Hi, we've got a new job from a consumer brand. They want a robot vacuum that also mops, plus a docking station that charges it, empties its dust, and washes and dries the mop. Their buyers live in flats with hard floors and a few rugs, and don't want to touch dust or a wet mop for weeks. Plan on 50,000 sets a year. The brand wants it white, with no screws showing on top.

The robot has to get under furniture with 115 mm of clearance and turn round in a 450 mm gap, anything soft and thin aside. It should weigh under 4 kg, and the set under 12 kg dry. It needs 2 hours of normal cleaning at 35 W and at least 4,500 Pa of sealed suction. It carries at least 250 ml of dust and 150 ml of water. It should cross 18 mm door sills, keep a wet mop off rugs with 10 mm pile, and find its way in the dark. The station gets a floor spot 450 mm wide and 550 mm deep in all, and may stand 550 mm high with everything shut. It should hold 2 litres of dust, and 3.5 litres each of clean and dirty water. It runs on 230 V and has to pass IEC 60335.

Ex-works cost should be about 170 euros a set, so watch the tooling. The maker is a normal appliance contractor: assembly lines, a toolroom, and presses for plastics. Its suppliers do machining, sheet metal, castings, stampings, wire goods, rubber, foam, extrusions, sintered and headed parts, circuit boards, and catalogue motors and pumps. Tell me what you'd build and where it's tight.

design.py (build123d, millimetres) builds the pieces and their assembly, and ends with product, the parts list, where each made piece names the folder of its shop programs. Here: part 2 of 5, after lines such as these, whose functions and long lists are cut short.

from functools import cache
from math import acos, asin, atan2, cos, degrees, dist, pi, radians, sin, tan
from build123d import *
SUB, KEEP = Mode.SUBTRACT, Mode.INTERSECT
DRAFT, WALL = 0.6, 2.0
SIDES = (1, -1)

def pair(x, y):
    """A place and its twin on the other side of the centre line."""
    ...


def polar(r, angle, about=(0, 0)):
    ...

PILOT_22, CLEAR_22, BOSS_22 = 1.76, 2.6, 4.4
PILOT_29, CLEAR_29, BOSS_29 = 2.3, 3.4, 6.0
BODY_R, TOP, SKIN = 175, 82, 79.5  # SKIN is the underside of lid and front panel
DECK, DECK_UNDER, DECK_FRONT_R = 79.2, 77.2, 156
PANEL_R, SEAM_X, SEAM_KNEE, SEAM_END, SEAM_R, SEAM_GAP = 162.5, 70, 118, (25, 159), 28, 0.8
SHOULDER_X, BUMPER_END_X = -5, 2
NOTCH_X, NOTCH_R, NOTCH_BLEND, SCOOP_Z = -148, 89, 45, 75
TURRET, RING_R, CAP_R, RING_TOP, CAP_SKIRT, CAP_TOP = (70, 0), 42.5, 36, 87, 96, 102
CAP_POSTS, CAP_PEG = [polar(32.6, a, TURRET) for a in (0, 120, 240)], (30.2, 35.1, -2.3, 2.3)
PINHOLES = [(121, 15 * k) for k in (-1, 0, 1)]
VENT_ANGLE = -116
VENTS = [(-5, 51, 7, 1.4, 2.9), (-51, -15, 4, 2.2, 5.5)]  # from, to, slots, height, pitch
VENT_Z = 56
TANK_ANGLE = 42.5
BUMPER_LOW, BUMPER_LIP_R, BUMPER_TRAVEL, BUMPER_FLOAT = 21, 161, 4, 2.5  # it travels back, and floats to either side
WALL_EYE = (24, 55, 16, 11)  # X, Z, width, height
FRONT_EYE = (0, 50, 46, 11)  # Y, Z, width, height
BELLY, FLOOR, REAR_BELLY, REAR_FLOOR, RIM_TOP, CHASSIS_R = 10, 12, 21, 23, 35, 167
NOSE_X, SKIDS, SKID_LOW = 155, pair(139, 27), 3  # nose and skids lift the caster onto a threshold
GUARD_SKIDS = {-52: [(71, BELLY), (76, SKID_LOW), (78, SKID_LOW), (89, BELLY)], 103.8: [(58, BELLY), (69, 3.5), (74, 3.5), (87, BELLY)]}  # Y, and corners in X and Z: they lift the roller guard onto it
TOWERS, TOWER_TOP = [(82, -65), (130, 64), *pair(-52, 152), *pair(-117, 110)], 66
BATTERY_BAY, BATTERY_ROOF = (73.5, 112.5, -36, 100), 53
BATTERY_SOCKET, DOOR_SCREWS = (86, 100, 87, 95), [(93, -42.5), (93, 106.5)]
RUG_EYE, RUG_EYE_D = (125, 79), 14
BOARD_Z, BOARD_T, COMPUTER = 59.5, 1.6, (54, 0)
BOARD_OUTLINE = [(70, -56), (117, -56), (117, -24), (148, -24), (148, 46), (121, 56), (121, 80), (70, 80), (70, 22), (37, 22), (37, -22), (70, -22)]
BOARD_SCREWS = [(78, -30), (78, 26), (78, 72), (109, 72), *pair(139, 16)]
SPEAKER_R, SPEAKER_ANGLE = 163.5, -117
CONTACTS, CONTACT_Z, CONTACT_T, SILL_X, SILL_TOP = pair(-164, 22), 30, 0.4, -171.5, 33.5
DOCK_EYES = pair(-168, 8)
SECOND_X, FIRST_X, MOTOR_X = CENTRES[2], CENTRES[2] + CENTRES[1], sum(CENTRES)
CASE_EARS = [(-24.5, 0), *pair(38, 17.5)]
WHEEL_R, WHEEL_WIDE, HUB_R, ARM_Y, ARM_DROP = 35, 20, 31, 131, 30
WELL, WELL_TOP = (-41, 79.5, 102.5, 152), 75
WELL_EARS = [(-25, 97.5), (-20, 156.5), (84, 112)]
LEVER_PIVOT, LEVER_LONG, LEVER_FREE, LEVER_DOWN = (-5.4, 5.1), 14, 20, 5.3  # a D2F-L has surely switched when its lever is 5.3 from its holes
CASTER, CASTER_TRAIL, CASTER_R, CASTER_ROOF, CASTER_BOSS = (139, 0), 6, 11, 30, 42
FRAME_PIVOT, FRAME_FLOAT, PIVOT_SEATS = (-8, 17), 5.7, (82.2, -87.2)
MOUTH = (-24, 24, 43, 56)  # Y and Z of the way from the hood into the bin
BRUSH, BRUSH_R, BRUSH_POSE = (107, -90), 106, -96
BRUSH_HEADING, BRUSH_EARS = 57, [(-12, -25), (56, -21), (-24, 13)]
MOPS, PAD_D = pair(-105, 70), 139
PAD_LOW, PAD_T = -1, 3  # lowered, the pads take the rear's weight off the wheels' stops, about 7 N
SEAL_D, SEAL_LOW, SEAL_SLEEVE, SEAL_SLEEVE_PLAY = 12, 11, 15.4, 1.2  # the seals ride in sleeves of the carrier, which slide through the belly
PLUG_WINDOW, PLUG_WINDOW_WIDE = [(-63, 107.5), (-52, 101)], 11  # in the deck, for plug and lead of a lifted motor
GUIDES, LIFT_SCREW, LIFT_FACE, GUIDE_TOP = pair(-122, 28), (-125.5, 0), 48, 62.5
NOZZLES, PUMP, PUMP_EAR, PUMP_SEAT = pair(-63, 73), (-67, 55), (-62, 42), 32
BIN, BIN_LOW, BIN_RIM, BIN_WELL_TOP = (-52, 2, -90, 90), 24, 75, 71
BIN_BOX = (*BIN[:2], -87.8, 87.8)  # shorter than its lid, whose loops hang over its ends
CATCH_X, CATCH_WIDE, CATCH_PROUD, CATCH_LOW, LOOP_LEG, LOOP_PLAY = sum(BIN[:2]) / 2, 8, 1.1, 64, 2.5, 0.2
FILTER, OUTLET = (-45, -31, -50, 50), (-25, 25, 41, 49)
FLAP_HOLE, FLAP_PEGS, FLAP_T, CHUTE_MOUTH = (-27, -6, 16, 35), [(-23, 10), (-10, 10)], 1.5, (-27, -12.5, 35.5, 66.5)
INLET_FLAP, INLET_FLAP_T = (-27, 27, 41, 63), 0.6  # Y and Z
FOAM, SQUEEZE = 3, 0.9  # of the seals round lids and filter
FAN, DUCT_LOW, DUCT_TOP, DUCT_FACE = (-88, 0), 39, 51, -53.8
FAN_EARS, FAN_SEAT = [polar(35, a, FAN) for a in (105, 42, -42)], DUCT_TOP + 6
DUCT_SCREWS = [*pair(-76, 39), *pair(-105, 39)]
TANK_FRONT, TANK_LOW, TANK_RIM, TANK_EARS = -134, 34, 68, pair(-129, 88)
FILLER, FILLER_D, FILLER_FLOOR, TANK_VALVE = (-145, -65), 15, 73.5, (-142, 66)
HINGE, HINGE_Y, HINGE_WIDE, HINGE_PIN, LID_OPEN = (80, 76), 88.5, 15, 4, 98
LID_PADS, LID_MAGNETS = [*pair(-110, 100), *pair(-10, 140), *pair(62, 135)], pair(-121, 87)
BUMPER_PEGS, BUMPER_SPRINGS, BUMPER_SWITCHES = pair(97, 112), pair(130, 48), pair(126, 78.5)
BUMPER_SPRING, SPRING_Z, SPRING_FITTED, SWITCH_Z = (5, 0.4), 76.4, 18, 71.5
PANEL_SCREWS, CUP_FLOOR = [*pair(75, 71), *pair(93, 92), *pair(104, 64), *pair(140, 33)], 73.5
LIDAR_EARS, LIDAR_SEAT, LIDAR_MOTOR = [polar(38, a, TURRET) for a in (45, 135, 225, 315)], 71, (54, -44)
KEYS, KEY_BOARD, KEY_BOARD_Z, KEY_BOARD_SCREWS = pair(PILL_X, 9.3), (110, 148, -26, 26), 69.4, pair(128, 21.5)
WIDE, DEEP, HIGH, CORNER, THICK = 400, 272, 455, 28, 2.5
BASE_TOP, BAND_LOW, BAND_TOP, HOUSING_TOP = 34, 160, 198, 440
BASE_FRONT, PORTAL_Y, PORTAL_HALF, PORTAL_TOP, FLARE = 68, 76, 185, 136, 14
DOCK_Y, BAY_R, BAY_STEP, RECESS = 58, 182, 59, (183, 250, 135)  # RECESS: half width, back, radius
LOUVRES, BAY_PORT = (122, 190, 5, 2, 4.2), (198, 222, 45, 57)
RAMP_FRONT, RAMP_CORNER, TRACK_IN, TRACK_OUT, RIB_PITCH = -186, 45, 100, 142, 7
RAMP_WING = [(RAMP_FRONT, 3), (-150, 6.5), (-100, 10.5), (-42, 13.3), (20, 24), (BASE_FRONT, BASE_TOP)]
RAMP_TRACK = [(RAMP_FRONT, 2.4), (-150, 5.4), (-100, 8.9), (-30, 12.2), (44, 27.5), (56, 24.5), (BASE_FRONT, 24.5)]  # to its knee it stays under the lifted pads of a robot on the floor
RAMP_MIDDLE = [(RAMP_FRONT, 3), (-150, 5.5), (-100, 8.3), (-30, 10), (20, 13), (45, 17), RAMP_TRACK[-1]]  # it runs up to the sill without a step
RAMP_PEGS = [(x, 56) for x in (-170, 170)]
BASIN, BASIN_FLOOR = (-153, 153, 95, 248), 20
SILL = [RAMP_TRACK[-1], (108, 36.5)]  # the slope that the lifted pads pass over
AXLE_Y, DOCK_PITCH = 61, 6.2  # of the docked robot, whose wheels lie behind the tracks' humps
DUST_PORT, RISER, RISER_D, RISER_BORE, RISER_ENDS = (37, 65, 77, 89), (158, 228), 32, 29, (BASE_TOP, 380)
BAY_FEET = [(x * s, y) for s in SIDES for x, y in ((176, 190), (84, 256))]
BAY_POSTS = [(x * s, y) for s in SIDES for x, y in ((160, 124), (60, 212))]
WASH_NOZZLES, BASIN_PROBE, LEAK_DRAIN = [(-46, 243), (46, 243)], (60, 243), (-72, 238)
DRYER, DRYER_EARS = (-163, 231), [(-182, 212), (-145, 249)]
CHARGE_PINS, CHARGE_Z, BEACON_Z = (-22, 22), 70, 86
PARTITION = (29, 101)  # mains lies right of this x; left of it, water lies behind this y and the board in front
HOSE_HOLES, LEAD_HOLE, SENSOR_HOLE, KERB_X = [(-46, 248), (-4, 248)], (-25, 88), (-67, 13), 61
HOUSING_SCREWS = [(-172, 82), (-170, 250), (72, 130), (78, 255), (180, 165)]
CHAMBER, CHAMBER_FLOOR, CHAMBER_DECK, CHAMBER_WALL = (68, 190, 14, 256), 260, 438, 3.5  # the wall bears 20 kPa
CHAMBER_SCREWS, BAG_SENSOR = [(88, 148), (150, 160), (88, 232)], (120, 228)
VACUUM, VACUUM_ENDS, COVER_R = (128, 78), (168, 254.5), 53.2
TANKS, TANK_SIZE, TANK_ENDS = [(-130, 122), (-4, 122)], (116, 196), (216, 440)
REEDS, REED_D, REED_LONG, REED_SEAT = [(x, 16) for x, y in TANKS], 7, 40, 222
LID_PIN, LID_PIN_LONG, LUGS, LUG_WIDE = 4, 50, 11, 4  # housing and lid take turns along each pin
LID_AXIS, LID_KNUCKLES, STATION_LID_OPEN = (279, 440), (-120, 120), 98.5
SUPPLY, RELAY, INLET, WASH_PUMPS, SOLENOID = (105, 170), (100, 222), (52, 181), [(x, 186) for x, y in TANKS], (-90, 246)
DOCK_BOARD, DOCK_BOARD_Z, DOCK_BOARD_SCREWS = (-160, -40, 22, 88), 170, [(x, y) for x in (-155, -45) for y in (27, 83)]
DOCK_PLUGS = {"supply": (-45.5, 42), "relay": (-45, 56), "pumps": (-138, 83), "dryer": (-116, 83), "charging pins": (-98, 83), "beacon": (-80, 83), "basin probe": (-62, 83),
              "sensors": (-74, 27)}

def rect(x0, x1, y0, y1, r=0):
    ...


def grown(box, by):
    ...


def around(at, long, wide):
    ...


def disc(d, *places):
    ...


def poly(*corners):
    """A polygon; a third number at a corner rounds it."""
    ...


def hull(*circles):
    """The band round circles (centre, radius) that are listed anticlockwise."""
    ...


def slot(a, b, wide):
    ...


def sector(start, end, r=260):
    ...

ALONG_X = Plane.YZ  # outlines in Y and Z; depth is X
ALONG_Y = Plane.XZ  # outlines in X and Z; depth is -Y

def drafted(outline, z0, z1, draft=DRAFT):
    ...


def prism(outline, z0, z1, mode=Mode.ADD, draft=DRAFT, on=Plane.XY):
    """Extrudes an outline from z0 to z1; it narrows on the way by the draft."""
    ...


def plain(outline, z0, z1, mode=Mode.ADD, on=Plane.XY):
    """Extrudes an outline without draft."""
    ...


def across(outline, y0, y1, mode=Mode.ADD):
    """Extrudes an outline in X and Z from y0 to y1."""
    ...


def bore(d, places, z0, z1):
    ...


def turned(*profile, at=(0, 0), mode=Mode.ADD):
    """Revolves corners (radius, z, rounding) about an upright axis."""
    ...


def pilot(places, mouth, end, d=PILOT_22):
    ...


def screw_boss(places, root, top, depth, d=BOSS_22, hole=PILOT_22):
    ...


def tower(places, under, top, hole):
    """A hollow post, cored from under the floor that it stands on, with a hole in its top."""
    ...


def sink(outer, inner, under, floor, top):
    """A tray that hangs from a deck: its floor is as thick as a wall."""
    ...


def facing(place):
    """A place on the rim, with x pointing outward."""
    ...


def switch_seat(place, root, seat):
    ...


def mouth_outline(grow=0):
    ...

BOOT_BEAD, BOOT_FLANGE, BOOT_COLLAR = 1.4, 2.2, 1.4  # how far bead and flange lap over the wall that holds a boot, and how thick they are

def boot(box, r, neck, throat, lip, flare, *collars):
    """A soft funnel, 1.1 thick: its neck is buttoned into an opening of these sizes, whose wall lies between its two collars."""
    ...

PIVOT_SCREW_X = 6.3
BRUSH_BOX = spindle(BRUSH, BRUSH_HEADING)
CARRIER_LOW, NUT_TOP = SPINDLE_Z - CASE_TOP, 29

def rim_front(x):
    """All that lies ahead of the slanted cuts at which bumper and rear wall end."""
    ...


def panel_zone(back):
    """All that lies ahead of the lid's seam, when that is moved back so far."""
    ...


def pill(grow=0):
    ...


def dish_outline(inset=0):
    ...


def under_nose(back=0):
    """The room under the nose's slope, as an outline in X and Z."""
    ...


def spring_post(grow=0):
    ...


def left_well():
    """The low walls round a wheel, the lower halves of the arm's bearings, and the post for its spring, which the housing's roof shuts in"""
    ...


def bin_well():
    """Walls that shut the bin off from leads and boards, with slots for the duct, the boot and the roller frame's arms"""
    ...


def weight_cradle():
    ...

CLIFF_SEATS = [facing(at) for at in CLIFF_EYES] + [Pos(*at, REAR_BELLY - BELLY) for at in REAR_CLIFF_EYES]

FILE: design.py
def make_chassis():
    rim, sill = disc(2 * CHASSIS_R + 1), sector(180 - TANK_ANGLE + 0.2, 180 + TANK_ANGLE - 0.2)
    ear_stop = polar(dist(CASE_EARS[1], (MOTOR_X, 0)), 180 + degrees(atan2(CASE_EARS[1][1], MOTOR_X - CASE_EARS[1][0])) + ARM_DROP)[0] + MOTOR_X + 2.6
    brush_ears = [tuple((BRUSH_BOX * Pos(*ear)).position)[:2] for ear in BRUSH_EARS]
    with BuildPart() as p:
        prism(rim + (disc(2 * BODY_R) - rim_front(SHOULDER_X)), REAR_BELLY, REAR_FLOOR)
        prism(dish_outline() & disc(2 * CHASSIS_R + 4), REAR_BELLY, BELLY)
        with BuildPart(mode=SUB):
            turned((0, FLOOR), (161.6, FLOOR), (164.9, REAR_BELLY), (164.95, REAR_FLOOR), (0, REAR_FLOOR))
            prism(dish_outline(WALL), REAR_FLOOR, FLOOR, KEEP)
            across(under_nose(2.9), -90, 90, SUB)
        prism((disc(2 * CHASSIS_R - 0.2) - disc(2 * CHASSIS_R - 3.8)) & rect(-16, 180, -180, 180), REAR_FLOOR, RIM_TOP)
        prism((disc(345.2) - disc(341.6)) & (sector(97, 135) + sector(225, 263)), REAR_FLOOR, REAR_FLOOR + 4)

        # wheels
        well = left_well()
        add([well, mirror(well, Plane.XZ, mode=Mode.PRIVATE)])
        screw_boss([place for ear in WELL_EARS for place in pair(*ear)], FLOOR - 0.5, RIM_TOP, 22, BOSS_29, PILOT_29)
        opening = rect(WELL[0] + 3.4, ear_stop, WELL[2] + 5, WELL[3] - 2.5, 1) - spring_post(1)
        plain(opening + mirror(opening, Plane.XZ, mode=Mode.PRIVATE), BELLY, FLOOR, SUB)

        # roller, the bin's well, and the chute under its flap
        add(bin_well())
        plain(rect(11.5, 70.6, -95, 96, 2), BELLY, FLOOR, SUB)
        for y in PIVOT_SEATS:
            prism(rect(FRAME_PIVOT[0] - 9, FRAME_PIVOT[0] + 9, y - 2.3, y + 2.3, 1), FLOOR - 0.5, FRAME_PIVOT[1])
            across(disc(4.3, FRAME_PIVOT), y - 3, y + 3, SUB)
            pilot([(FRAME_PIVOT[0] + PIVOT_SCREW_X * s, y) for s in SIDES], FRAME_PIVOT[1], BELLY)
        chute = (FLAP_HOLE[0] - 3.6, FLAP_HOLE[1] + 3.6, FLAP_PEGS[0][1] - 5.6, CHUTE_MOUTH[3] + 2)
        prism(rect(*grown(chute, 1.8)) - rect(*chute), FLOOR - 0.5, BIN_LOW)
        plain(rect(*CHUTE_MOUTH, 2), BELLY, FLOOR, SUB)
        for y in (-60, -25):
            prism(rect(-32, BIN[1] + 1.5, y - 0.9, y + 0.9), FLOOR - 0.5, BIN_LOW)
        for y in (-45, 45):  # bear the gasket's push
            prism(rect(BIN[1] - 0.5, BIN[1] + 1.5, y - 0.9, y + 0.9), FLOOR - 0.5, BIN_LOW + 6)

        # battery, counterweight and caster
        add(weight_cradle())
        prism(rect(*grown(BATTERY_BAY, WALL), 3), FLOOR - 0.5, BATTERY_ROOF)
        prism(rect(BATTERY_BAY[0] - 1.4, WELL[1] - 0.4, BATTERY_BAY[3] - 1, WELL[2] + 2.2), FLOOR - 0.5, RIM_TOP - 0.5)
        turned((0, FLOOR - 0.5), (22.4, FLOOR - 0.5), (22.1, CASTER_ROOF + WALL), (4.2, CASTER_ROOF + WALL), (4, CASTER_BOSS), (0, CASTER_BOSS), at=CASTER)
        for x, y in DOOR_SCREWS:
            prism(rect(x - 7, x + 7, y - 6.8, y + 6.8, 2), FLOOR - 0.5, FLOOR + 4)
        prism(disc(BOSS_22, *DOOR_SCREWS), FLOOR + 4, 22)
        prism(rect(*BATTERY_BAY, 1), BELLY, BATTERY_ROOF - WALL, SUB)
        prism(door_tabs(0.3), BELLY, FLOOR + 2, SUB)
        pilot(DOOR_SCREWS, FLOOR + 2, 21)
        plain(rect(*BATTERY_SOCKET), BATTERY_ROOF - WALL, BATTERY_ROOF, SUB)
        prism(disc(40.8, CASTER), BELLY, CASTER_ROOF, SUB)
        prism(disc(4.4, CASTER), CASTER_BOSS, CASTER_ROOF, SUB, 0.53)
        screw_boss(BOARD_SCREWS[:4], BATTERY_ROOF - 0.5, BOARD_Z, 7.2)
        screw_boss(BOARD_SCREWS[4:], CASTER_ROOF + 1, BOARD_Z, 12)

        # side brush and cliff sensors
        screw_boss(brush_ears, FLOOR - 0.5, CARRIER_LOW, 13)
        bore(17, [BRUSH], BELLY, FLOOR)
        with Locations(*CLIFF_SEATS):
            prism(rect(-5.2, 5.2, -8.7, 8.7, 1), FLOOR - 0.5, FLOOR + 3)
            plain(rect(-3.6, 3.6, -7.1, 7.1), FLOOR + 3, FLOOR, SUB)
            plain(rect(-2.2, 2.2, -5.2, 5.2, 1), BELLY, FLOOR, SUB)
        prism(disc(RUG_EYE_D + 3.2, RUG_EYE), FLOOR - 0.5, FLOOR + 3)
        bore(RUG_EYE_D + 0.2, [RUG_EYE], FLOOR, FLOOR + 3)
        bore(RUG_EYE_D - 2, [RUG_EYE], BELLY, FLOOR)

        # mops, duct, pump and speaker
        bore(SEAL_SLEEVE + SEAL_SLEEVE_PLAY, MOPS, REAR_BELLY, REAR_FLOOR)
        prism(disc(8, *GUIDES), REAR_FLOOR, CARRIER_LOW)
        bore(3.96, GUIDES, CARRIER_LOW, CARRIER_LOW - 3.3)
        screw_boss(DUCT_SCREWS, REAR_FLOOR, DUCT_TOP - WALL, 12)
        prism(disc(3.2, *NOZZLES), REAR_FLOOR, REAR_FLOOR + 7)
        prism(disc(1.6, *NOZZLES), REAR_BELLY, REAR_FLOOR + 7, SUB)
        prism(disc(22, PUMP), REAR_FLOOR, PUMP_SEAT - 0.5)
        prism(disc(18.5, PUMP), PUMP_SEAT, REAR_FLOOR, SUB)
        screw_boss([PUMP_EAR], REAR_FLOOR, PUMP_SEAT, 7)
        with Locations(facing(polar(SPEAKER_R, SPEAKER_ANGLE))):
            prism(rect(-4.7, 4.7, -11.7, 11.7, 1), REAR_FLOOR, REAR_FLOOR + 9)
            prism(rect(-3.2, 3.2, -10.2, 10.2), REAR_FLOOR + 9, REAR_FLOOR, SUB)

        # sill under the tank, with contacts and docking receivers
        behind = [rect(SILL_X + inset, 0, -180, 180) & disc(2 * (BODY_R - 0.1 - inset)) for inset in (0, WALL)]
        prism((behind[0] - behind[1]) & sill, REAR_FLOOR, SILL_TOP)
        screw_boss(TANK_EARS, REAR_FLOOR, TANK_LOW, 10, BOSS_29, PILOT_29)
        screw_boss(CONTACTS, REAR_FLOOR, CONTACT_Z, 8.1)
        prism(rect(SILL_X + 1, -162.7, -12.8, 12.8), REAR_FLOOR, REAR_FLOOR + 3.5)
        prism(rect(-160, -138, -0.9, 0.9), REAR_FLOOR, TANK_LOW)
        for (x, y), (eye_x, eye_y) in zip(CONTACTS, DOCK_EYES):
            prism(rect(SILL_X - 2, SILL_X + 3, y - 5.3, y + 5.3), SILL_TOP, CONTACT_Z, SUB)
            prism(rect(SILL_X - 2, eye_x + 3.7, eye_y - 3.2, eye_y + 3.2), SILL_TOP, REAR_FLOOR + 0.5, SUB)

        tower(TOWERS[:2], BELLY, TOWER_TOP, CLEAR_29)
        tower(TOWERS[2:], REAR_BELLY, TOWER_TOP, CLEAR_29)
        turned((0, BELLY), (163, BELLY), (CHASSIS_R - 0.2, REAR_BELLY), (180, REAR_BELLY), (180, TOP), (0, TOP), mode=KEEP)
        across(under_nose(), -90, 90, SUB)
        for x, y in SKIDS:
            with BuildPart():
                prism(rect(x - 16, NOSE_X, y - 1.6, y + 1.6), BELLY, SKID_LOW)
                across(poly((x - 15, BELLY), (x - 4, SKID_LOW), (x + 4, SKID_LOW), (NOSE_X - 0.5, BELLY)), -40, 40, KEEP)
        for y, side in GUARD_SKIDS.items():
            with BuildPart():
                prism(rect(side[0][0] - 1, side[-1][0] + 1, y - 1.6, y + 1.6), BELLY, SKID_LOW)
                across(poly(*side), y - 3, y + 3, KEEP)
    return p.part


def door_tabs(grow=0):
    return Sketch() + [rect(*grown(around(at, 9.4, 9.4), grow), 1) + rect(at[0] - 4.7 - grow, at[0] + 4.7 + grow, at[1], end) for at, end in zip(DOOR_SCREWS, (BATTERY_BAY[2] + 2 * grow, BATTERY_BAY[3] - 2 * grow))]


def make_battery_door():
    with BuildPart() as p:
        prism(rect(*grown(BATTERY_BAY, -0.3), 1) + rect(DOOR_SCREWS[0][0] - 4.5, DOOR_SCREWS[0][0] + 4.5, DOOR_SCREWS[0][1], DOOR_SCREWS[1][1]), BELLY, FLOOR)
        prism(door_tabs(), BELLY, FLOOR + 2)
        prism(disc(5, *DOOR_SCREWS), BELLY, FLOOR, SUB)
        bore(CLEAR_22, DOOR_SCREWS, FLOOR, FLOOR + 2)
    return p.part


def make_battery_pad():
    with BuildPart() as p:
        plain(rect(-15, 15, -50, 50, 2), 0, 1.5)
    return p.part


VENT_PLANE = ALONG_X.rotated((0, 0, VENT_ANGLE))


def vent_slots():
    return Sketch() + [rect(a, b, VENT_Z + pitch * (k - (count - 1) / 2) - high / 2, VENT_Z + pitch * (k - (count - 1) / 2) + high / 2)
                       for a, b, count, high, pitch in VENTS for k in range(count)]


def make_upper_shell():
    """The white rear wall, and the deck under lid and front panel"""
    front, hinge_x, hinge_z = disc(2 * DECK_FRONT_R - 2), *HINGE
    scoop = (NOTCH_X - NOTCH_R, 0)
    with BuildPart() as p:
        turned((0, DECK_UNDER), (BODY_R - 2.7, DECK_UNDER, 0.8), (BODY_R - 2.1, REAR_FLOOR), (BODY_R, REAR_FLOOR), (BODY_R - 0.6, DECK, 0.8), (0, DECK))
        prism(disc(2 * BODY_R + 4) - rim_front(SHOULDER_X) + disc(2 * DECK_FRONT_R + 1.2), REAR_FLOOR, DECK, KEEP)

        # finger scoop with its rib, the tank's opening, the vents
        prism(disc(2 * NOTCH_R + 14, scoop) & disc(2 * BODY_R - 3), DECK_UNDER + 0.5, SCOOP_Z - WALL)
        turned((0, SCOOP_Z), (NOTCH_R + 1, SCOOP_Z, 6), (NOTCH_R + 5, DECK), (0, DECK), at=scoop, mode=SUB)
        prism(rect(0.9 - BODY_R, -162, -1.2, 1.2, 0.8), SCOOP_Z - 0.5, DECK - 1)
        prism(sector(180 - TANK_ANGLE - 0.2, 180 + TANK_ANGLE + 0.2) - disc(300), REAR_FLOOR, TANK_RIM + 2.3, SUB)
        plain(vent_slots(), 160, 180, SUB, VENT_PLANE)

        # openings for bin, lidar, filler and buttons
        skirt = rect(*grown(BIN, 2.4), 6) - rect(*grown(BIN, 0.6), 4.5)
        for reach, low in ((rect(-60, 10, -99, 99), BIN_WELL_TOP + 0.2), (rect(-60, -40, -43.6, 43.6), DUCT_TOP + 2.5), (rect(-10, 10, -27.8, 27.8), MOUTH[3] + 7.5)):
            prism(skirt & reach, DECK_UNDER + 0.5, low)
        plain(rect(*grown(BIN, 0.4), 4.3) + disc(57, TURRET) + pill(0.8) + disc(3, *PINHOLES), DECK_UNDER, DECK, SUB)
        sink(*(facing(FILLER) * slot(*pair(-0.8, 8), wide) for wide in (23.6, 20)), DECK_UNDER, FILLER_FLOOR, DECK)  # a funnel, with room for two fingers
        bore(FILLER_D + 0.7, [FILLER], FILLER_FLOOR - WALL, FILLER_FLOOR)
        prism(disc(8, *LID_PADS), DECK, SKIN)
        for ends in zip(*(pair(*end) for end in PLUG_WINDOW)):  # the lid shuts on their rims
            prism(slot(*ends, PLUG_WINDOW_WIDE + 2 * WALL), DECK, SKIN)
            plain(slot(*ends, PLUG_WINDOW_WIDE), DECK_UNDER, SKIN, SUB)
        prism(disc(13, *LID_MAGNETS), DECK_UNDER + 0.5, DECK_UNDER - 1.5)
        sink(disc(9, *LID_MAGNETS), disc(6.15, *LID_MAGNETS), DECK_UNDER, DECK_UNDER - 2, DECK)
        prism(disc(10, *LID_MAGNETS), DECK, DECK_UNDER, SUB)
        screw_boss(TOWERS, DECK_UNDER, TOWER_TOP, 11, BOSS_29, PILOT_29)
        screw_boss(LIDAR_EARS, DECK_UNDER, LIDAR_SEAT, 7)
        screw_boss(KEY_BOARD_SCREWS, DECK_UNDER, KEY_BOARD_Z + BOARD_T, 7.1)
        sink(disc(9, *PANEL_SCREWS), disc(5.4, *PANEL_SCREWS), DECK_UNDER, CUP_FLOOR, DECK)
        bore(CLEAR_22, PANEL_SCREWS + CAP_POSTS, CUP_FLOOR - WALL, DECK)

        for s, peg, spring, switch in zip(SIDES, BUMPER_PEGS, BUMPER_SPRINGS, BUMPER_SWITCHES):
            # the lid's hinge
            y, half, pin = HINGE_Y * s, HINGE_WIDE / 2, HINGE_PIN / 2
            sink(rect(hinge_x - pin - 2.2, hinge_x + 6, y - half - 6, y + half + 6, 1) + rect(hinge_x - 33, hinge_x, y - half - 2.2, y + half + 2.2, 1),
                 rect(hinge_x - pin - 0.18, hinge_x + pin + 0.18, y - half - 4, y + half + 4), DECK_UNDER, hinge_z - pin - 0.1, DECK)
            prism(rect(hinge_x - 31, hinge_x + 4, y - half - 0.4, y + half + 0.4), DECK, hinge_z - 5, SUB)
            # the bumper's guide, spring and switch
            sink(rect(peg[0] - 13, 130, peg[1] - 11.6, peg[1] + 11.6, 2) & front, rect(peg[0] - 11, 130, peg[1] - 9.7, peg[1] + 9.7, 1), DECK_UNDER, DECK_UNDER - 0.35, DECK)
            mouth = spring[0] + SPRING_FITTED - BUMPER_TRAVEL - 0.6
            sink((rect(spring[0] - 2, 160, spring[1] - 4.7, spring[1] + 4.7, 1) + rect(mouth - 2, 160, spring[1] - 8.1, spring[1] + 8.1, 1)) & front,
                 rect(spring[0] - 0.03, 160, spring[1] - 2.8, spring[1] + 2.8) + rect(mouth, 160, spring[1] - 6.2, spring[1] + 6.2), DECK_UNDER, SPRING_Z - 2.6, DECK)
            switch_seat(switch, DECK_UNDER, SWITCH_Z + 2.9)
    return p.part


def make_front_panel():
    with BuildPart() as p:
        turned((0, SKIN), (PANEL_R, SKIN), (PANEL_R - 0.05, TOP, 1), (0, TOP))
        prism(panel_zone(-SEAM_GAP / 2) - disc(2 * RING_R + 0.5, TURRET), SKIN, TOP, KEEP)
        plain(pill(0.1) + disc(1.7, *PINHOLES), SKIN, TOP, SUB)
        screw_boss(PANEL_SCREWS, SKIN, CUP_FLOOR, 7)
        prism(disc(4, *BUMPER_PEGS), SKIN, DECK_UNDER - 0.2)  # guide the bumper and stop it
        for y in (s * HINGE_Y + t * (HINGE_WIDE / 2 + 2.1) for s in SIDES for t in SIDES):  # fingers that keep the hinges' pins down
            prism(rect(HINGE[0] - 1.4, HINGE[0] + 1.4, y - 1.3, y + 1.3), SKIN, HINGE[1] + HINGE_PIN / 2 + 0.15)
    return p.part


HINGE_FOOT, LID_RIM = (51, 67), TOP - 1.1


def make_lid():
    with BuildSketch() as outline:
        add(disc(2 * BODY_R - 1) - rim_front(SHOULDER_X) + disc(2 * PANEL_R) - panel_zone(SEAM_GAP / 2) - disc(2 * RING_R + 1, TURRET) - disc(2 * NOTCH_R, (NOTCH_X - NOTCH_R, 0)))
        fillet(outline.vertices().filter_by(lambda v: v.X < NOTCH_X and abs(v.Y) > 1), NOTCH_BLEND)
    with BuildPart() as p:
        prism(outline.sketch, LID_RIM, TOP)
        prism(outline.sketch, LID_RIM, SKIN)
        turned((0, SKIN), (BODY_R - 0.7, SKIN), (BODY_R - 0.6, LID_RIM), (BODY_R - 0.7, TOP, 1), (0, TOP), mode=KEEP)
        prism(panel_zone(2.2), SKIN, LID_RIM, SUB)  # lets the edge swing past the front panel
        for s in SIDES:
            prism(rect(HINGE_FOOT[0] - 0.1, HINGE_FOOT[1] + 0.1, s * HINGE_Y - HINGE_WIDE / 2 - 0.1, s * HINGE_Y + HINGE_WIDE / 2 + 0.1), SKIN, SKIN + 0.5, SUB)
        prism(disc(8.6, *LID_MAGNETS) - disc(6.1, *LID_MAGNETS), SKIN, SKIN - 2)
    return p.part


def make_lid_hinge():
    """A gooseneck that reaches round the front panel's edge, drawn about its pin with X and Z as x and y"""
    foot = [x - HINGE[0] for x in HINGE_FOOT]
    inner, outer, wide = 12, 17, 5
    heel = 180 + LID_OPEN - degrees(asin((SKIN - HINGE[1] - wide / 2) / ((inner + outer) / 2)))  # the arm meets the panel when the lid is open
    neck = (disc(2 * outer) - disc(2 * inner)) & sector(168, heel, 30) & rect(-20, 5, -20, SKIN - HINGE[1])
    outline = neck + slot((0, 0), polar((inner + outer) / 2, heel), wide) + disc(6) + rect(*foot, SKIN - HINGE[1] - 2.4, SKIN - HINGE[1] + 0.5)
    with BuildPart() as p:
        for s in SIDES:
            prism(outline, 0, s * HINGE_WIDE / 2)
            prism(disc(HINGE_PIN + 0.04), s * HINGE_WIDE / 2, s * (HINGE_WIDE / 2 + 3.5))
    return p.part


def eye(sizes, grow=0):
    return rect(*grown(around(sizes[:2], *sizes[2:]), grow), 2 + grow)

def make_bumper():
    with BuildPart() as p:
        turned((BUMPER_LIP_R, DECK_UNDER - 0.2), (BODY_R - 2.8, DECK_UNDER - 0.2, 2), (BODY_R - 2.1, BUMPER_LOW), (BODY_R, BUMPER_LOW),
               (BODY_R - 0.7, DECK, 4), (BUMPER_LIP_R + 0.05, DECK))
        prism(rim_front(BUMPER_END_X - 0.6), BUMPER_LOW, DECK, KEEP)
        for peg, spring, switch, s in zip(BUMPER_PEGS, BUMPER_SPRINGS, BUMPER_SWITCHES, SIDES):
            prism(rect(peg[0] - 6, 130, peg[1] - 7, peg[1] + 7, 2) & disc(2 * BUMPER_LIP_R + 4), DECK_UNDER - 0.2, DECK)
            # a slot in a V: a knock on the flank rides the bumper back onto its switches
            corners = [(0.2, 0), (BUMPER_TRAVEL - 0.2, -BUMPER_FLOAT), (BUMPER_TRAVEL - 0.2, BUMPER_FLOAT)]
            plain(Pos(*peg) * hull(*((corner, 2.2) for corner in corners)), DECK_UNDER - 0.2, DECK, SUB)
            seat, paddle = spring[0] + SPRING_FITTED, switch[0] + LEVER_DOWN + BUMPER_TRAVEL - 0.05
            for z in (SPRING_Z - 2.2, DECK):
                prism(rect(seat, 158, spring[1] - 1.4, spring[1] + 1.4) + rect(seat, seat + 2, spring[1] - 3.5, spring[1] + 3.5), DECK_UNDER - 0.2, z)
            prism((rect(paddle, 170, switch[1] + 7.2 * s, switch[1] + 9.2 * s) + rect(paddle, paddle + 2, switch[1] + 4 * s, switch[1] + 12.5 * s)) & disc(2 * BODY_R - 3.6), DECK_UNDER - 0.1, SWITCH_Z - 3)
            prism(Rot(0, 0, 15 * s) * rect(170.8, BODY_R - 1.4, -1.3, 1.3), DECK_UNDER - 0.1, BUMPER_LOW)  # takes a hard knock to the chassis
        plain(eye(WALL_EYE), 165, 180, SUB, ALONG_Y)
        plain(eye(FRONT_EYE), 165, 180, SUB, ALONG_X)
    return p.part


def make_turret_ring():
    with BuildPart() as p:
        turned((RING_R - 1.8, DECK), (RING_R, DECK), (RING_R - 0.05, TOP), (CAP_R + 0.6, RING_TOP - 2.6, 3), (CAP_R + 0.3, RING_TOP, 0.6), (29, RING_TOP), (28.9, RING_TOP - 1.8),
               (CAP_R - 1.3, RING_TOP - 1.8), (CAP_R - 0.6, RING_TOP - 4.3), (RING_R - 1.85, TOP - 1.3), at=TURRET)
        with Locations(TURRET), PolarLocations(0, len(CAP_POSTS)):
            prism(rect(29, 40, -4, 4, 0.6) & disc(2 * CAP_R + 0.8), RING_TOP - 1.5, DECK)
            prism(rect(*grown(CAP_PEG, 0.15), 0.9), RING_TOP, DECK, SUB)
    return p.part


def make_turret_cap():
    under = CAP_TOP - WALL
    with BuildPart() as p:
        turned((0, under), (CAP_R - 2.05, under, 0.8), (CAP_R - 2, CAP_SKIRT), (CAP_R, CAP_SKIRT), (CAP_R - 0.1, CAP_TOP, 2.5), (0, CAP_TOP), at=TURRET)
        with Locations(TURRET), PolarLocations(0, len(CAP_POSTS)):
            prism(rect(*grown(CAP_PEG, 0.5)[:2], *grown(CAP_PEG, 0.2)[2:], 0.8), under + 0.3, RING_TOP)
            prism(rect(*CAP_PEG, 0.8), RING_TOP, DECK + 0.1)
        pilot(CAP_POSTS, DECK + 0.1, CAP_SKIRT)
    return p.part


KEY_TOP = 79.6  # of the switch's plunger


def make_button_cap():
    """One half of the pill, about its switch."""
    def half(grow, gap):
        return Pos(-KEYS[0][0], -KEYS[0][1]) * (pill(grow) & rect(0, 200, gap, 30))

    with BuildPart() as p:
        prism(half(-0.15, 0.2), SKIN - 1, TOP + 0.3)
        plain(half(0.55, 0.2), SKIN - 1, SKIN - 0.2)  # caught under the front panel
        prism(half(-1.6, 1.6), SKIN - 1, TOP - 1.3, SUB)
        prism(disc(5.8), TOP - 1, KEY_TOP - 3)
        bore(3.45, [(0, 0)], KEY_TOP - 3, KEY_TOP)
    return p.part


# Bin, fan duct and tank

def make_bin():
    floor = BIN_LOW + WALL
    with BuildPart() as p:
        prism(rect(*BIN_BOX, 4), BIN_RIM, BIN_LOW)
        prism(rect(*around((CATCH_X, 0), CATCH_WIDE, 2 * (BIN_BOX[3] + CATCH_PROUD))), BIN_RIM, CATCH_LOW)  # a catch at each end, for the lid's loops
        for x, way in zip(BIN[:2], SIDES):  # lead-ins for gasket and boot
            across(poly((x, BIN_LOW), (x + 1.7 * way, BIN_LOW), (x, BIN_LOW + 2.6)), -34, 34, SUB)
        prism(rect(*grown(BIN_BOX, -WALL), 2.6), BIN_RIM, floor, SUB)
        for s in SIDES:  # the filter's slot
            y = FILTER[3] * s
            prism(rect(BIN[0] + 1.2, FILTER[1] + 2, y, y + 2.6 * s) + rect(FILTER[0] - 2.4, FILTER[0], y - 4.6 * s, y) + rect(FILTER[1], FILTER[1] + 2.6, y - 4.6 * s, y + 2.6 * s), floor, BIN_RIM - 4)
        plain(mouth_outline(), BIN[1] - 4, BIN[1] + 1, SUB, ALONG_X)
        plain(rect(*OUTLET, 2), BIN[0] - 1, BIN[0] + 3.5, SUB, ALONG_X)
        plain(rect(*FLAP_HOLE, 2), BIN_LOW, floor, SUB)
        plain(disc(3.1, *FLAP_PEGS), BIN_LOW, BIN_LOW - 2.6)
    return p.part


def lid_skirt(mouth, r, rim, deep):
    """What a lid's seal lies round, in a mouth of these inner sizes."""
    inset = FOAM - SQUEEZE
    prism(rect(*grown(mouth, -inset), r - inset) - rect(*grown(mouth, -inset - 1.5), max(r - inset - 1.5, 0)), rim, rim - deep)


def foam_seal(mouth, r, top):
    """A ring that the walls of that mouth squeeze by 30%."""
    with BuildPart() as p:
        plain(rect(*grown(mouth, SQUEEZE), r + SQUEEZE) - rect(*grown(mouth, SQUEEZE - FOAM), r + SQUEEZE - FOAM), top, top - FOAM)
    return p.part


def make_bin_seal():
    return foam_seal(grown(BIN_BOX, -WALL), 3, BIN_RIM)


FILTER_FACE = (*FILTER[2:], BIN_LOW + WALL, BIN_RIM)  # Y and Z of the filter's slot


def make_filter_seal():
    """With Y and Z of the robot as x and y"""
    return foam_seal(FILTER_FACE, 2.6, sum(FILTER[:2]) / 2 + FOAM / 2)


def loop_eye():
    """The opening of a loop on the bin's lid, as an outline in X and Z."""
    return rect(CATCH_X - CATCH_WIDE / 2 - LOOP_PLAY, CATCH_X + CATCH_WIDE / 2 + LOOP_PLAY, CATCH_LOW - LOOP_PLAY, BIN_RIM)


def make_bin_lid():
    """The bin is lifted by its lid, and hangs in a loop at each end, which a fingertip springs off its catch"""
    top, inner, tip, half = BIN_RIM + WALL, BIN_BOX[3] + LOOP_PLAY, CATCH_LOW - 4, CATCH_WIDE / 2 + LOOP_PLAY + LOOP_LEG
    with BuildPart() as p:
        prism(rect(*BIN, 4), BIN_RIM, top)
        lid_skirt(grown(BIN_BOX, -WALL), 3, BIN_RIM, 3.8)
        for s in SIDES:  # the loops, with a lead-in
            prism(rect(CATCH_X - half, CATCH_X + half, inner * s, BIN[3] * s), BIN_RIM, tip)
            across(loop_eye(), inner * s, BIN[3] * s, SUB)
            plain(poly((inner * s, tip), ((inner + CATCH_PROUD + 0.1) * s, tip), (inner * s, tip + 3.3)), *BIN[:2], SUB, ALONG_X)
        for s in SIDES:  # finger wells, and walls that shut the filter's slot at the top
            sink(rect(-28, -5, 6 * s, 36 * s, 6), rect(-26, -7, 8 * s, 34 * s, 4), BIN_RIM, BIN_RIM - 9, top)
            prism(rect(BIN[0] + 5, FILTER[1] + 2, FILTER[3] * s, (FILTER[3] + 1.6) * s), BIN_RIM, BIN_RIM - 3.9)
    return p.part


def make_emptying_flap():
    """The robot's own suction holds it shut; the station's pulls it down, into a ramp that ends short of the chute's mouth"""
    with BuildPart() as p:
        plain(rect(FLAP_HOLE[0] - 2.5, FLAP_HOLE[1] + 2.5, FLAP_PEGS[0][1] - 4.6, FLAP_HOLE[3] + 2.5, 2) - disc(3.2, *FLAP_PEGS), BIN_LOW - FLAP_T, BIN_LOW)
    return p.part


def make_inlet_flap():
    """Hangs inside the bin's mouth and keeps the dust in; either suction draws it open. With Y and Z of the robot as x and y"""
    with BuildPart() as p:
        plain(rect(*INLET_FLAP, 2), 0, INLET_FLAP_T)
    return p.part


def plenum():
    """The duct's room, which a slide forms."""
    return ALONG_X * drafted(rect(*OUTLET, 2), DUCT_FACE, FAN[0] - 17)[0]


def make_fan_duct():
    """Leads the air from the bin under the fan, and carries the fan, the lift motor and the tops of the guide pins"""
    under = DUCT_TOP - WALL
    with BuildPart() as p:
        prism(poly((DUCT_FACE + 1, -43), (DUCT_FACE + 1, 43), (-110, 43, 4), (-133, 33, 4), (-133, -33, 4), (-110, -43, 4)), under, DUCT_TOP)
        prism(rect(FAN[0] - 19, DUCT_FACE + 1, OUTLET[0] - 2.4, OUTLET[1] + 2.4, 1), under, DUCT_LOW)
        plain(rect(DUCT_FACE, 0, -50, 50), 30, 60, SUB)
        add(plenum(), mode=SUB)
        prism(disc(30, FAN), DUCT_TOP, under - 2, SUB)
        prism(disc(13, *GUIDES), DUCT_TOP, GUIDE_TOP + WALL)
        prism(disc(7.6, *GUIDES), GUIDE_TOP + WALL, GUIDE_TOP + 6.4)
        prism(disc(9.4, *GUIDES), under, GUIDE_TOP, SUB)
        prism(disc(4.25, *GUIDES), GUIDE_TOP, GUIDE_TOP + 5, SUB)
        sink(rect(*around(LIFT_SCREW, 14, 16), 1.5), rect(*around(LIFT_SCREW, 10.4, 12.4)), under, LIFT_FACE, DUCT_TOP)
        bore(4.2, [LIFT_SCREW], LIFT_FACE - WALL, LIFT_FACE)
        bore(1.9, pair(LIFT_SCREW[0], 4.5), LIFT_FACE - WALL, LIFT_FACE)
        screw_boss(FAN_EARS, DUCT_TOP, FAN_SEAT, 6.6)
        bore(CLEAR_22, DUCT_SCREWS, under, DUCT_TOP)
    return p.part


def make_bin_gasket():
    """With Y and Z of the robot as x and y"""
    with BuildPart() as p:
        plain(rect(*grown(OUTLET, 3.2), 4) - rect(*OUTLET, 2), 0, 3)
    return p.part


def make_fan_gasket():
    with BuildPart() as p:
        plain(disc(42) - disc(30), 0, 1.5)
    return p.part


def tank_outline(inset=0):
    x = TANK_FRONT - inset
    return disc(2 * (BODY_R - 0.2 - inset)) & poly((x, -98), (x, 98), (x + 9.5, 114 - inset * 0.4), (x - 2, 124.5 - inset * 2.6), (-180, 124), (-180, -124), (x - 2, inset * 2.6 - 124.5), (x + 9.5, inset * 0.4 - 114))


def make_water_tank():
    with BuildPart() as p:
        prism(tank_outline(), TANK_LOW, TANK_RIM)
        for x, y in TANK_EARS:
            prism(slot((x, y), (TANK_FRONT - 3, y), 7.5), TANK_LOW, TANK_LOW + 2.5)
        prism(tank_outline(WALL), TANK_RIM, TANK_LOW + WALL, SUB)
        bore(CLEAR_29, TANK_EARS, TANK_LOW, TANK_LOW + 2.5)
    return p.part


def make_tank_top():
    top = TANK_RIM + WALL
    with BuildPart() as p:
        prism(tank_outline(0.36), TANK_RIM, top)
        prism((tank_outline(2.1) - tank_outline(3.4)) & rect(-180, 0, -100, 100), TANK_RIM, TANK_RIM - 1.5)
        prism(disc(FILLER_D, FILLER), top, FILLER_FLOOR)
        prism(disc(12, FILLER), FILLER_FLOOR, TANK_RIM, SUB)
        bore(5.2, [TANK_VALVE], TANK_RIM, top)
    return p.part


def make_filler_plug():
    """Two fingers pull it out by its fin; a pinhole lets air into the tank"""
    r = FILLER_D / 2
    with BuildPart() as p:
        turned((0, 0), (4.6, 0), (4.6, -5), (5.7, -5), (6.2, -4), (6.2, 0), (r, 0), (r, 1.5, 0.6), (0, 1.5))
        prism(rect(-6.5, 6.5, -1.2, 1.2, 1), 1.5, DECK - 0.2 - FILLER_FLOOR)
        bore(1.3, [(0, 3.2)], 0, 1.5)
    return p.part


def make_filler_gasket():
    """Keeps what is spilt in the funnel"""
    with BuildPart() as p:
        plain(disc(FILLER_D + 6) - disc(FILLER_D), 0, 2)
    return p.part


CONTACT_WIDE, CONTACT_BEND, CONTACT_FOOT, CONTACT_LEG = 10, 0.8, (SILL_X - CONTACTS[0][0], 6.5), 5.5


def make_charging_contact():
    """About its screw: the foot takes the lead, and the face hangs over the sill"""
    x, r, t = CONTACT_FOOT[0], CONTACT_BEND, CONTACT_T
    bend = (disc(2 * (r + t), (x, -r)) - disc(2 * r, (x, -r))) & rect(x - 5, x, -r, 5)
    with BuildPart() as p:
        across(rect(*CONTACT_FOOT, 0, t) + bend + rect(x - r - t, x - r, -r - CONTACT_LEG, -r), -CONTACT_WIDE / 2, CONTACT_WIDE / 2)
        bore(CLEAR_22, [(0, 0)], 0, t)
    return p.part


def board(outline, holes, d=2.7):
    with BuildPart() as p:
        plain(outline - disc(d, *holes), 0, BOARD_T)
    return p.part


def make_main_board():
    return board(poly(*((*corner, 2) for corner in BOARD_OUTLINE)), BOARD_SCREWS)


def make_button_board():
    return board(rect(*KEY_BOARD, 2), KEY_BOARD_SCREWS)


def make_station_board():
    return board(rect(*DOCK_BOARD, 2), DOCK_BOARD_SCREWS)


# The station

def plan(grow=0):
    return rect(*grown((-WIDE / 2, WIDE / 2, 0, DEEP), grow), CORNER + grow)


def rear_plan(front, inset=0):
    x, y, r = WIDE / 2 - inset, DEEP - inset, CORNER - inset
    return poly((-x, front), (x, front), (x, y, r), (-x, y, r))


def basin(grow=0):
    r = (BASIN[3] - BASIN[2]) / 2
    return slot((BASIN[0] + r, BASIN[2] + r), (BASIN[1] - r, BASIN[2] + r), 2 * (r + grow))


def dust_channel(grow=0):
    x = (DUST_PORT[0] + DUST_PORT[1]) / 2
    return rect(x - 17 - grow, x + 17 + grow, BASE_FRONT + THICK + 0.4 - grow / 2, 112) + slot((x, 112), RISER, 36 + 2 * grow)


def collar(at, d, root, top, wall=2.2):
    """A socket that narrows to about this size."""
    prism(disc(d + 2 * wall, at), root, top)
    prism(disc(d + 0.1, at), top, root, SUB)


def spigot(at, face, way):
    """A hose's spigot on the far side of a floor."""
    tip = face + way * (THICK + 8)
    prism(disc(5, at), face + way * THICK, tip)
    prism(disc(3, at), face, tip, SUB)


def over_sill(down):
    """All that lies over the sill's slope, as an outline in y and z."""
    (y0, z0), (y1, z1) = SILL
    return poly((y0 - 5, z0 - down), (y0, z0 - down), (y1, z1 - down), (y1, 50), (y0 - 5, 50))


def make_station_base():
    under, cover = BASE_TOP - THICK, 4
    with BuildPart() as p:
        prism(rear_plan(BASE_FRONT), 0, BASE_TOP)
        prism(rear_plan(BASE_FRONT + THICK, THICK), 0, under, SUB)
        prism(rect(-66, -64, 69, DEEP - 1.5) + rect(4, 6, 69, DEEP - 1.5) + rect(1.5 - WIDE / 2, 60, 169, 171), under + 0.5, 0)
        prism(dust_channel(WALL), under + 0.5, cover)
        prism(dust_channel(), cover, under, SUB)
        with BuildPart():
            prism(rect(-TRACK_OUT - THICK, TRACK_OUT + THICK, BASE_FRONT + 1.5, 104), under + 0.5, BASIN_FLOOR)
            plain(over_sill(THICK + 0.1), -WIDE, WIDE, KEEP, ALONG_X)
        prism(basin(THICK), under + 0.5, BASIN_FLOOR - THICK)
        prism(basin(), BASE_TOP, BASIN_FLOOR, SUB)
        with BuildPart(mode=SUB):
            prism(rect(-TRACK_OUT, TRACK_OUT, 60, 104), BASE_TOP, BASIN_FLOOR)
            plain(over_sill(0), -WIDE, WIDE, KEEP, ALONG_X)
        prism(rect(*DUST_PORT, 2), BASE_TOP - 3, BASIN_FLOOR + 2, SUB)
        collar(RISER, RISER_D + 0.2, BASE_TOP, BASE_TOP + 10)
        bore(RISER_BORE, [RISER], under, BASE_TOP)
        prism((rear_plan(60, 3.9) - rear_plan(50, 5.7)) & rect(-300, 300, 90, 300), BASE_TOP, BASE_TOP + 3)
        prism(disc(BOSS_29, *BAY_FEET, *DRYER_EARS), under, under - 6)
        pilot(BAY_FEET + DRYER_EARS, BASE_TOP, under - 6, PILOT_29)
        for x, y in RAMP_PEGS:
            prism(rect(x - 8, x + 8, y - 7, BASE_FRONT + 2, 1.5), 0, THICK)
        prism(disc(4.4, *RAMP_PEGS), THICK, 11)
    return p.part


def sill_collar(lap, down):
    """A collar round the dust port that slopes with the sill, its top so far under the sill's face."""
    with BuildPart() as p:
        plain(rect(*grown(DUST_PORT, lap), 2 + lap), BASIN_FLOOR, BASE_TOP)
        plain(over_sill(down + BOOT_COLLAR), -WIDE, WIDE, KEEP, ALONG_X)
        plain(over_sill(down), -WIDE, WIDE, SUB, ALONG_X)
    return p.part


def make_port_boot():
    """The pads fold it over as they pass; then its lip lies on the robot's belly, round the chute"""
    return boot(DUST_PORT, 2, 22, 31, 39, 5, sill_collar(BOOT_FLANGE, -BOOT_COLLAR), sill_collar(BOOT_BEAD, THICK + 0.1))


def make_duct_cover():
    with BuildPart() as p:
        prism(dust_channel(1.6) & rect(0, 200, BASE_FRONT + THICK + 0.3, 300), 4, 2)
    return p.part


def level(profile, y):
    (a, u), (b, v) = next(step for step in zip(profile, profile[1:]) if y <= step[1][0])
    return u + (v - u) * (y - a) / (b - a)


def above(profile, down, ribbed=False):
    """All that lies over one of the ramp's profiles, as an outline in y and z."""
    points = [(y, z - down) for y, z in profile]
    if ribbed:
        ribs = [(y + dy, level(profile, y + dy) + dz) for y in range(-166, 28, RIB_PITCH) for dy, dz in ((0, 0), (0.5, 1.1), (2.8, 1.1), (3.6, 0))]
        points = [points[0], *ribs, *(point for point in points if point[0] > ribs[-1][0])]
    (y0, z0), (y1, z1) = points[0], points[-1]
    with BuildSketch() as s:
        with BuildLine():
            (Polyline if profile is RAMP_TRACK else Spline)(*points)
            Polyline((y1, z1), (y1 + 20, z1), (y1 + 20, 50), (y0 - 20, 50), (y0 - 20, z0), (y0, z0))
        make_face()
    return s.sketch


def ramp_body(inset):
    """The ramp's outside, or the room under it."""
    x, front, rear = WIDE / 2 - inset, RAMP_FRONT + inset, BASE_FRONT - 0.2 - inset
    with BuildPart() as p:
        prism(poly((-x, front, RAMP_CORNER - inset), (x, front, RAMP_CORNER - inset), (x, rear), (-x, rear)), 0, 40)
        plain(above(RAMP_WING, inset), -WIDE, WIDE, SUB, ALONG_X)
        for s in SIDES:
            track = [(TRACK_IN - 4, -170 - inset), (186 + inset, -170 - inset, 22), (186 + inset, -122, 30), (TRACK_OUT + inset, -20, 60), (TRACK_OUT + inset, 80), (TRACK_IN - 4, 80)]
            with BuildPart(mode=SUB):
                prism(poly(*((s * u, *rest) for u, *rest in track)), 40, -3)
                plain(above(RAMP_TRACK, inset, not inset), -WIDE, WIDE, KEEP, ALONG_X)
        with BuildPart(mode=SUB):
            prism(rect(-TRACK_IN - inset, TRACK_IN + inset, -160, 80), 40, -3)
            plain(above(RAMP_MIDDLE, inset), -WIDE, WIDE, KEEP, ALONG_X)
    return p.part


def make_ramp():
    with BuildPart() as p:
        add(ramp_body(0))
        with BuildPart(mode=SUB):
            add(ramp_body(THICK))
            for x in (-121, -35, 35, 121):  # ribs under tracks and middle
                prism(rect(x - 1.05, x + 1.05, -130, 70), 36, -1, SUB)
            prism(disc(8, *RAMP_PEGS), 36, THICK, SUB)
        prism(disc(4.36, *RAMP_PEGS), THICK, 27, SUB)
        for x, y in RAMP_PEGS:
            prism(rect(x - 8.5, x + 8.5, y + 5, 75), 0, THICK + 0.2, SUB, 4)
        for s in SIDES:  # gussets beside the tracks
            for y in (-2, 18, 38):
                prism(rect(s * (TRACK_IN - 3), s * (TRACK_IN + 0.5), y - 0.9, y + 0.9), level(RAMP_MIDDLE, y) - 1, level(RAMP_TRACK, y) - 0.8)
    return p.part


def frame_body(inset):
    """The bay frame's outside, or the room in it. Its front flares out under the band."""
    foot, knee = PORTAL_Y + 0.6 + inset, (PORTAL_Y - 0.6, BAND_LOW - 11)
    side = poly((foot, BASE_TOP), (300, BASE_TOP), (300, BAND_LOW), (knee[0] - FLARE + 4, BAND_LOW), (knee[0] - FLARE + 4, knee[1]), (knee[0] + inset, knee[1]))
    with BuildPart() as p:
        prism(rear_plan(60, inset), BAND_LOW, BASE_TOP, draft=0.55)
        plain(side - disc(2 * (FLARE + inset), (knee[0] - FLARE, knee[1] - 0.15)), -WIDE, WIDE, KEEP, ALONG_X)
    return p.part


def exhaust_slots():
    return Sketch() + [rect(x - 1.5, x + 1.5, 105, 145, 1) for x in range(-45, 46, 9)]


def make_bay_frame():
    with BuildPart() as p:
        add(frame_body(0))
        add(frame_body(THICK), mode=SUB)
        prism(rect(-PORTAL_HALF - 0.5, PORTAL_HALF + 0.5, 50, 100), BASE_TOP, PORTAL_TOP, SUB)
        across(exhaust_slots(), DEEP - 6, DEEP + 1, SUB)
    return p.part


def recess(grow=0):
    x, y, r = (size + grow for size in RECESS)
    return poly((-x, 60), (x, 60), (x, y, r), (-x, y, r))


def louvres():
    start, end, count, high, pitch = LOUVRES
    return Sketch() + [rect(start, end, 37.6 + k * pitch, 37.6 + k * pitch + high) for k in range(count)] + rect(*BAY_PORT)


def beacon_outline(grow=0):
    return rect(*grown(around((0, BEACON_Z), 40, 10), grow), 2 + grow)


def dock_holes():
    return disc(8, *((x, CHARGE_Z) for x in CHARGE_PINS)) + beacon_outline()


def make_bay_wall():
    """Wraps the robot's rear; the pads are let down behind the sill, and go under its step."""
    centre = (0, DOCK_Y)
    with BuildPart() as p:
        prism(recess(THICK), BASE_TOP, BAY_STEP + THICK)
        prism(disc(2 * (BAY_R + THICK), centre), BAY_STEP + 1, PORTAL_TOP + THICK)
        for x, y in BAY_FEET:
            prism(slot((x, y), (0.9 * x, y - 12), 9), BASE_TOP, BASE_TOP + THICK)
        prism(recess(), BASE_TOP, BAY_STEP, SUB)
        prism(disc(2 * BAY_R, centre), BAY_STEP, PORTAL_TOP, SUB)
        prism(rect(-WIDE, WIDE, PORTAL_Y + 3.4, 2 * DEEP), BASE_TOP, BAND_LOW, KEEP)
        screw_boss(BAY_POSTS, PORTAL_TOP + THICK, BAND_LOW, 21, BOSS_29, PILOT_29)
        bore(CLEAR_29, BAY_FEET, BASE_TOP, BASE_TOP + THICK)
        bore(6, [*WASH_NOZZLES, BASIN_PROBE], BAY_STEP, BAY_STEP + THICK)
        spigot(LEAK_DRAIN, BAY_STEP, 1)
        for s in SIDES:
            plain(louvres(), s * 110, s * 190, SUB, ALONG_X)
        across(dock_holes(), DOCK_Y + BAY_R - 6, DOCK_Y + BAY_R + 6, SUB)
    return p.part


def docked(x, z):
    """The station's y and z for a place on the docked robot."""
    return polar(dist((x, z), (0, WHEEL_R)), degrees(atan2(z - WHEEL_R, -x)) + DOCK_PITCH, (AXLE_Y, RAMP_TRACK[-1][1] + WHEEL_R))


def make_wash_tray():
    """The pads dip into the water at the front and rub on its ridges, which slope as the pads do"""
    (x, y), top, scrub = WASH_NOZZLES[1], BASIN_FLOOR + 4.5, [docked(x, PAD_LOW + 0.5) for x in (-30, -200)]
    with BuildPart() as p:
        prism(basin(-0.8) - disc(13, WASH_NOZZLES[0]), BASIN_FLOOR, top)
        prism(basin(-2.8) - disc(17, WASH_NOZZLES[0]), BASIN_FLOOR, top - WALL, SUB)
        prism(slot((x, y), (x, y + 10), 6.4), top, BASIN_FLOOR, SUB)  # the drain tube ends under the tray, and draws through the strainer
        with Locations(*((y, docked(x, PAD_LOW)[0]) for x, y in MOPS)), PolarLocations(0, 3, 30):
            prism(rect(18, 66, -1.2, 1.2, 0.8), top, top + 20, draft=0.8)
        plain(poly(*scrub, (scrub[1][0], 60), (scrub[0][0], 60)), -WIDE, WIDE, SUB, ALONG_X)
        plain(Sketch() + [rect(x - 0.6, x + 0.6, 210, 240, 0.5) for x in range(-16, 17, 4)], top - WALL, top, SUB)
    return p.part


def hollow_post(places, under, top):
    """A tower with a boss on top, for a screw from above."""
    prism(disc(11, *places), under + 1, top - 8)
    prism(disc(BOSS_29, *places), top - 8, top)
    prism(disc(7, *places), under, top - 10, SUB)
    pilot(places, top, top - 10, PILOT_29)


def upstand(places, d, under, top):
    """A hole in a floor, with a rim that keeps water out of it."""
    prism(disc(d + 3.6, *places), under + 1, top)
    prism(disc(d, *places), under, top, SUB)


def ears(at, apart):
    return [(at[0] + s * apart / 2, at[1]) for s in SIDES]


UNIT_SEAT, CUP_D = 169, 78
UNIT_EARS = [*ears(SUPPLY, 100), *ears(RELAY, 50), *(place for at in WASH_PUMPS + TANKS for place in ears(at, 38)), *((SOLENOID[0], SOLENOID[1] + 17 * s) for s in SIDES)]


def inlet_outline(grow=0):
    return rect(*grown(around(INLET, 31, 27.5), grow), 1)


def band_openings():
    """The mains inlet, and the exhaust of the vacuum motor."""
    return inlet_outline() + [rect(x - 2.5, x + 2.5, BAND_LOW + 8, BAND_TOP - 6, 2) for x in range(88, 169, 10)]


def make_band():
    """Walls part it into a bay for mains, one for the board and one for water, which drains into the basin."""
    floor, (wall_x, wall_y) = BAND_LOW + THICK, PARTITION
    with BuildPart() as p:
        prism(plan(), BAND_TOP, BAND_LOW)
        fillet(p.faces().sort_by(Axis.Z)[0].edges(), 2)
        prism(plan(-THICK), BAND_TOP, floor, SUB)
        prism(rect(wall_x - 1.1, wall_x + 1.1, 1.5, DEEP - 1.5) + rect(1.5 - WIDE / 2, wall_x, wall_y - 1.1, wall_y + 1.1), floor, BAND_TOP)
        prism(rect(*around((wall_x, 50), 8, 14)) + rect(*around((DOCK_PLUGS["pumps"][0] + 28, wall_y), 16, 8)), BAND_TOP, BAND_TOP - 9, SUB, 5)  # for leads
        hollow_post(HOUSING_SCREWS, BAND_LOW, BAND_TOP)
        screw_boss(UNIT_EARS, floor, UNIT_SEAT, 7.9, BOSS_29, PILOT_29)
        screw_boss(DOCK_BOARD_SCREWS, floor, DOCK_BOARD_Z, 7.5)
        collar(VACUUM, CUP_D, floor, floor + 9)
        bore(CLEAR_29, BAY_POSTS, BAND_LOW, floor)
        bore(RISER_D + 2, [RISER], BAND_LOW, floor)
        bore(14, [LEAD_HOLE], BAND_LOW, floor)
        upstand(HOSE_HOLES, 12, BAND_LOW, floor + 7)
        spigot(LEAK_DRAIN, floor, -1)
        plain(Sketch() + [rect(x - 2.5, x + 2.5, 246, 264, 2) for x in range(93, 154, 10)], BAND_LOW, floor, SUB)
        across(band_openings(), DEEP - 4, DEEP + 1, SUB)
    return p.part


def make_motor_cover():
    """With the band it makes a flame-retardant box round all that is on mains. It sits on the band's posts, under the housing's floor"""
    low, top, posts = BAND_TOP - WALL, CHAMBER_FLOOR - 8, [at for at in HOUSING_SCREWS if at[0] > PARTITION[0]]
    with BuildPart() as p:
        prism(plan(-THICK - 0.3) & rect(PARTITION[0] + 1.1, WIDE, 0, DEEP), low, BAND_TOP)
        prism(disc(2 * COVER_R, VACUUM), BAND_TOP, top)
        prism(disc(2 * (COVER_R - WALL), VACUUM), low, top - WALL, SUB)
        bore(CUP_D + 5.4, [VACUUM], top - WALL, top)
        bore(RISER_D + 1, [RISER], low, BAND_TOP)
        prism(disc(10, *posts), low, BAND_TOP - 8)
        prism(disc(BOSS_29 + 0.6, *posts), BAND_TOP - 8, BAND_TOP, SUB)
    return p.part


HOUSING_FLARE = 2  # by which its draft widens the housing toward the top
LUG_X = [[x + (LID_PIN_LONG - LUG_WIDE) * (k / (LUGS - 1) - 0.5) for k in range(LUGS)] for x in LID_KNUCKLES]


def knuckle(x, tail=0):
    """A lug behind the rear wall, round the lid's axis"""
    (y, z), x0, x1 = LID_AXIS, x - LUG_WIDE / 2, x + LUG_WIDE / 2
    outline = rect(x0, x1, DEEP + HOUSING_FLARE - 1, y + 5 + tail)
    with BuildPart() as p:
        for s in SIDES:
            prism(outline, z, z + 15 * s)
        root = DEEP + HOUSING_FLARE - 3
        side = hull(((y + tail, z), 3.9), ((root, z + 5), 3)) + disc(7.9, LID_AXIS) if tail else hull(((y, z), 3.9), ((root, z - 8), 4))
        plain(side, x0 - 1, x1 + 1, KEEP, ALONG_X)
        plain(rect(0, DEEP + HOUSING_FLARE + 0.4, *((0, z + 0.5) if tail else (z, 2 * z))), x0 - 1, x1 + 1, SUB, ALONG_X)
    return p.part


def tank_skirt(inset=0):
    """The inside of the skirt that a tank stands on."""
    return rect(*grown(around((0, 0), *TANK_SIZE), -4.4 - inset), 11.6 - inset)


def tank_guides():
    """Four corners with a lead-in, which centre a tank before its valve reaches the socket"""
    floor = BAND_TOP + THICK
    with BuildPart() as p:
        prism(tank_skirt(0.4), floor, floor + 9)
        prism(tank_skirt(0.5), floor + 9, floor + 14, draft=20)
        prism(tank_skirt(3.3), floor + 14, floor, SUB)
        prism(rect(-36, 36, -110, 110) + rect(-70, 70, -76, 76), floor + 14, floor, SUB)
    return p.part

def make_housing():
    floor = BAND_TOP + THICK
    with BuildPart() as p:
        prism(plan(HOUSING_FLARE), HOUSING_TOP, BAND_TOP, draft=0.53)
        prism(plan(HOUSING_FLARE - THICK), HOUSING_TOP, floor, SUB, 0.53)
        hollow_post(CHAMBER_SCREWS, BAND_TOP, CHAMBER_FLOOR)
        # a kerb keeps what is spilt round the tanks, and it runs off into the band's wet bay
        prism(rect(KERB_X - 0.9, KERB_X + 0.9, 1.2, DEEP - 1.2), floor, floor + 12)
        upstand([SENSOR_HOLE], 10, BAND_TOP, floor + 12)
        bore(24, TANKS, BAND_TOP, floor)
        bore(8, [(HOSE_HOLES[1][0] - 21, HOSE_HOLES[1][1] - 10)], BAND_TOP, floor)
        with Locations(*TANKS):
            add(tank_guides())
        prism(disc(REED_D + 4.4, REEDS[0]), floor, REED_SEAT + 8)
        prism(disc(REED_D, REEDS[0]), BAND_TOP, REED_SEAT - WALL, SUB)
        prism(disc(REED_D + 0.3, REEDS[0]), REED_SEAT + 8, REED_SEAT, SUB)
        bore(CLEAR_29, HOUSING_SCREWS, BAND_TOP, floor)
        bore(2 * COVER_R + 1, [VACUUM], BAND_TOP, floor)
        bore(RISER_D + 2, [RISER], BAND_TOP, floor)
        add([knuckle(x) for row in LUG_X for x in row[::2]])
        plain(disc(LID_PIN, LID_AXIS), -WIDE, WIDE, SUB, ALONG_X)
    return p.part
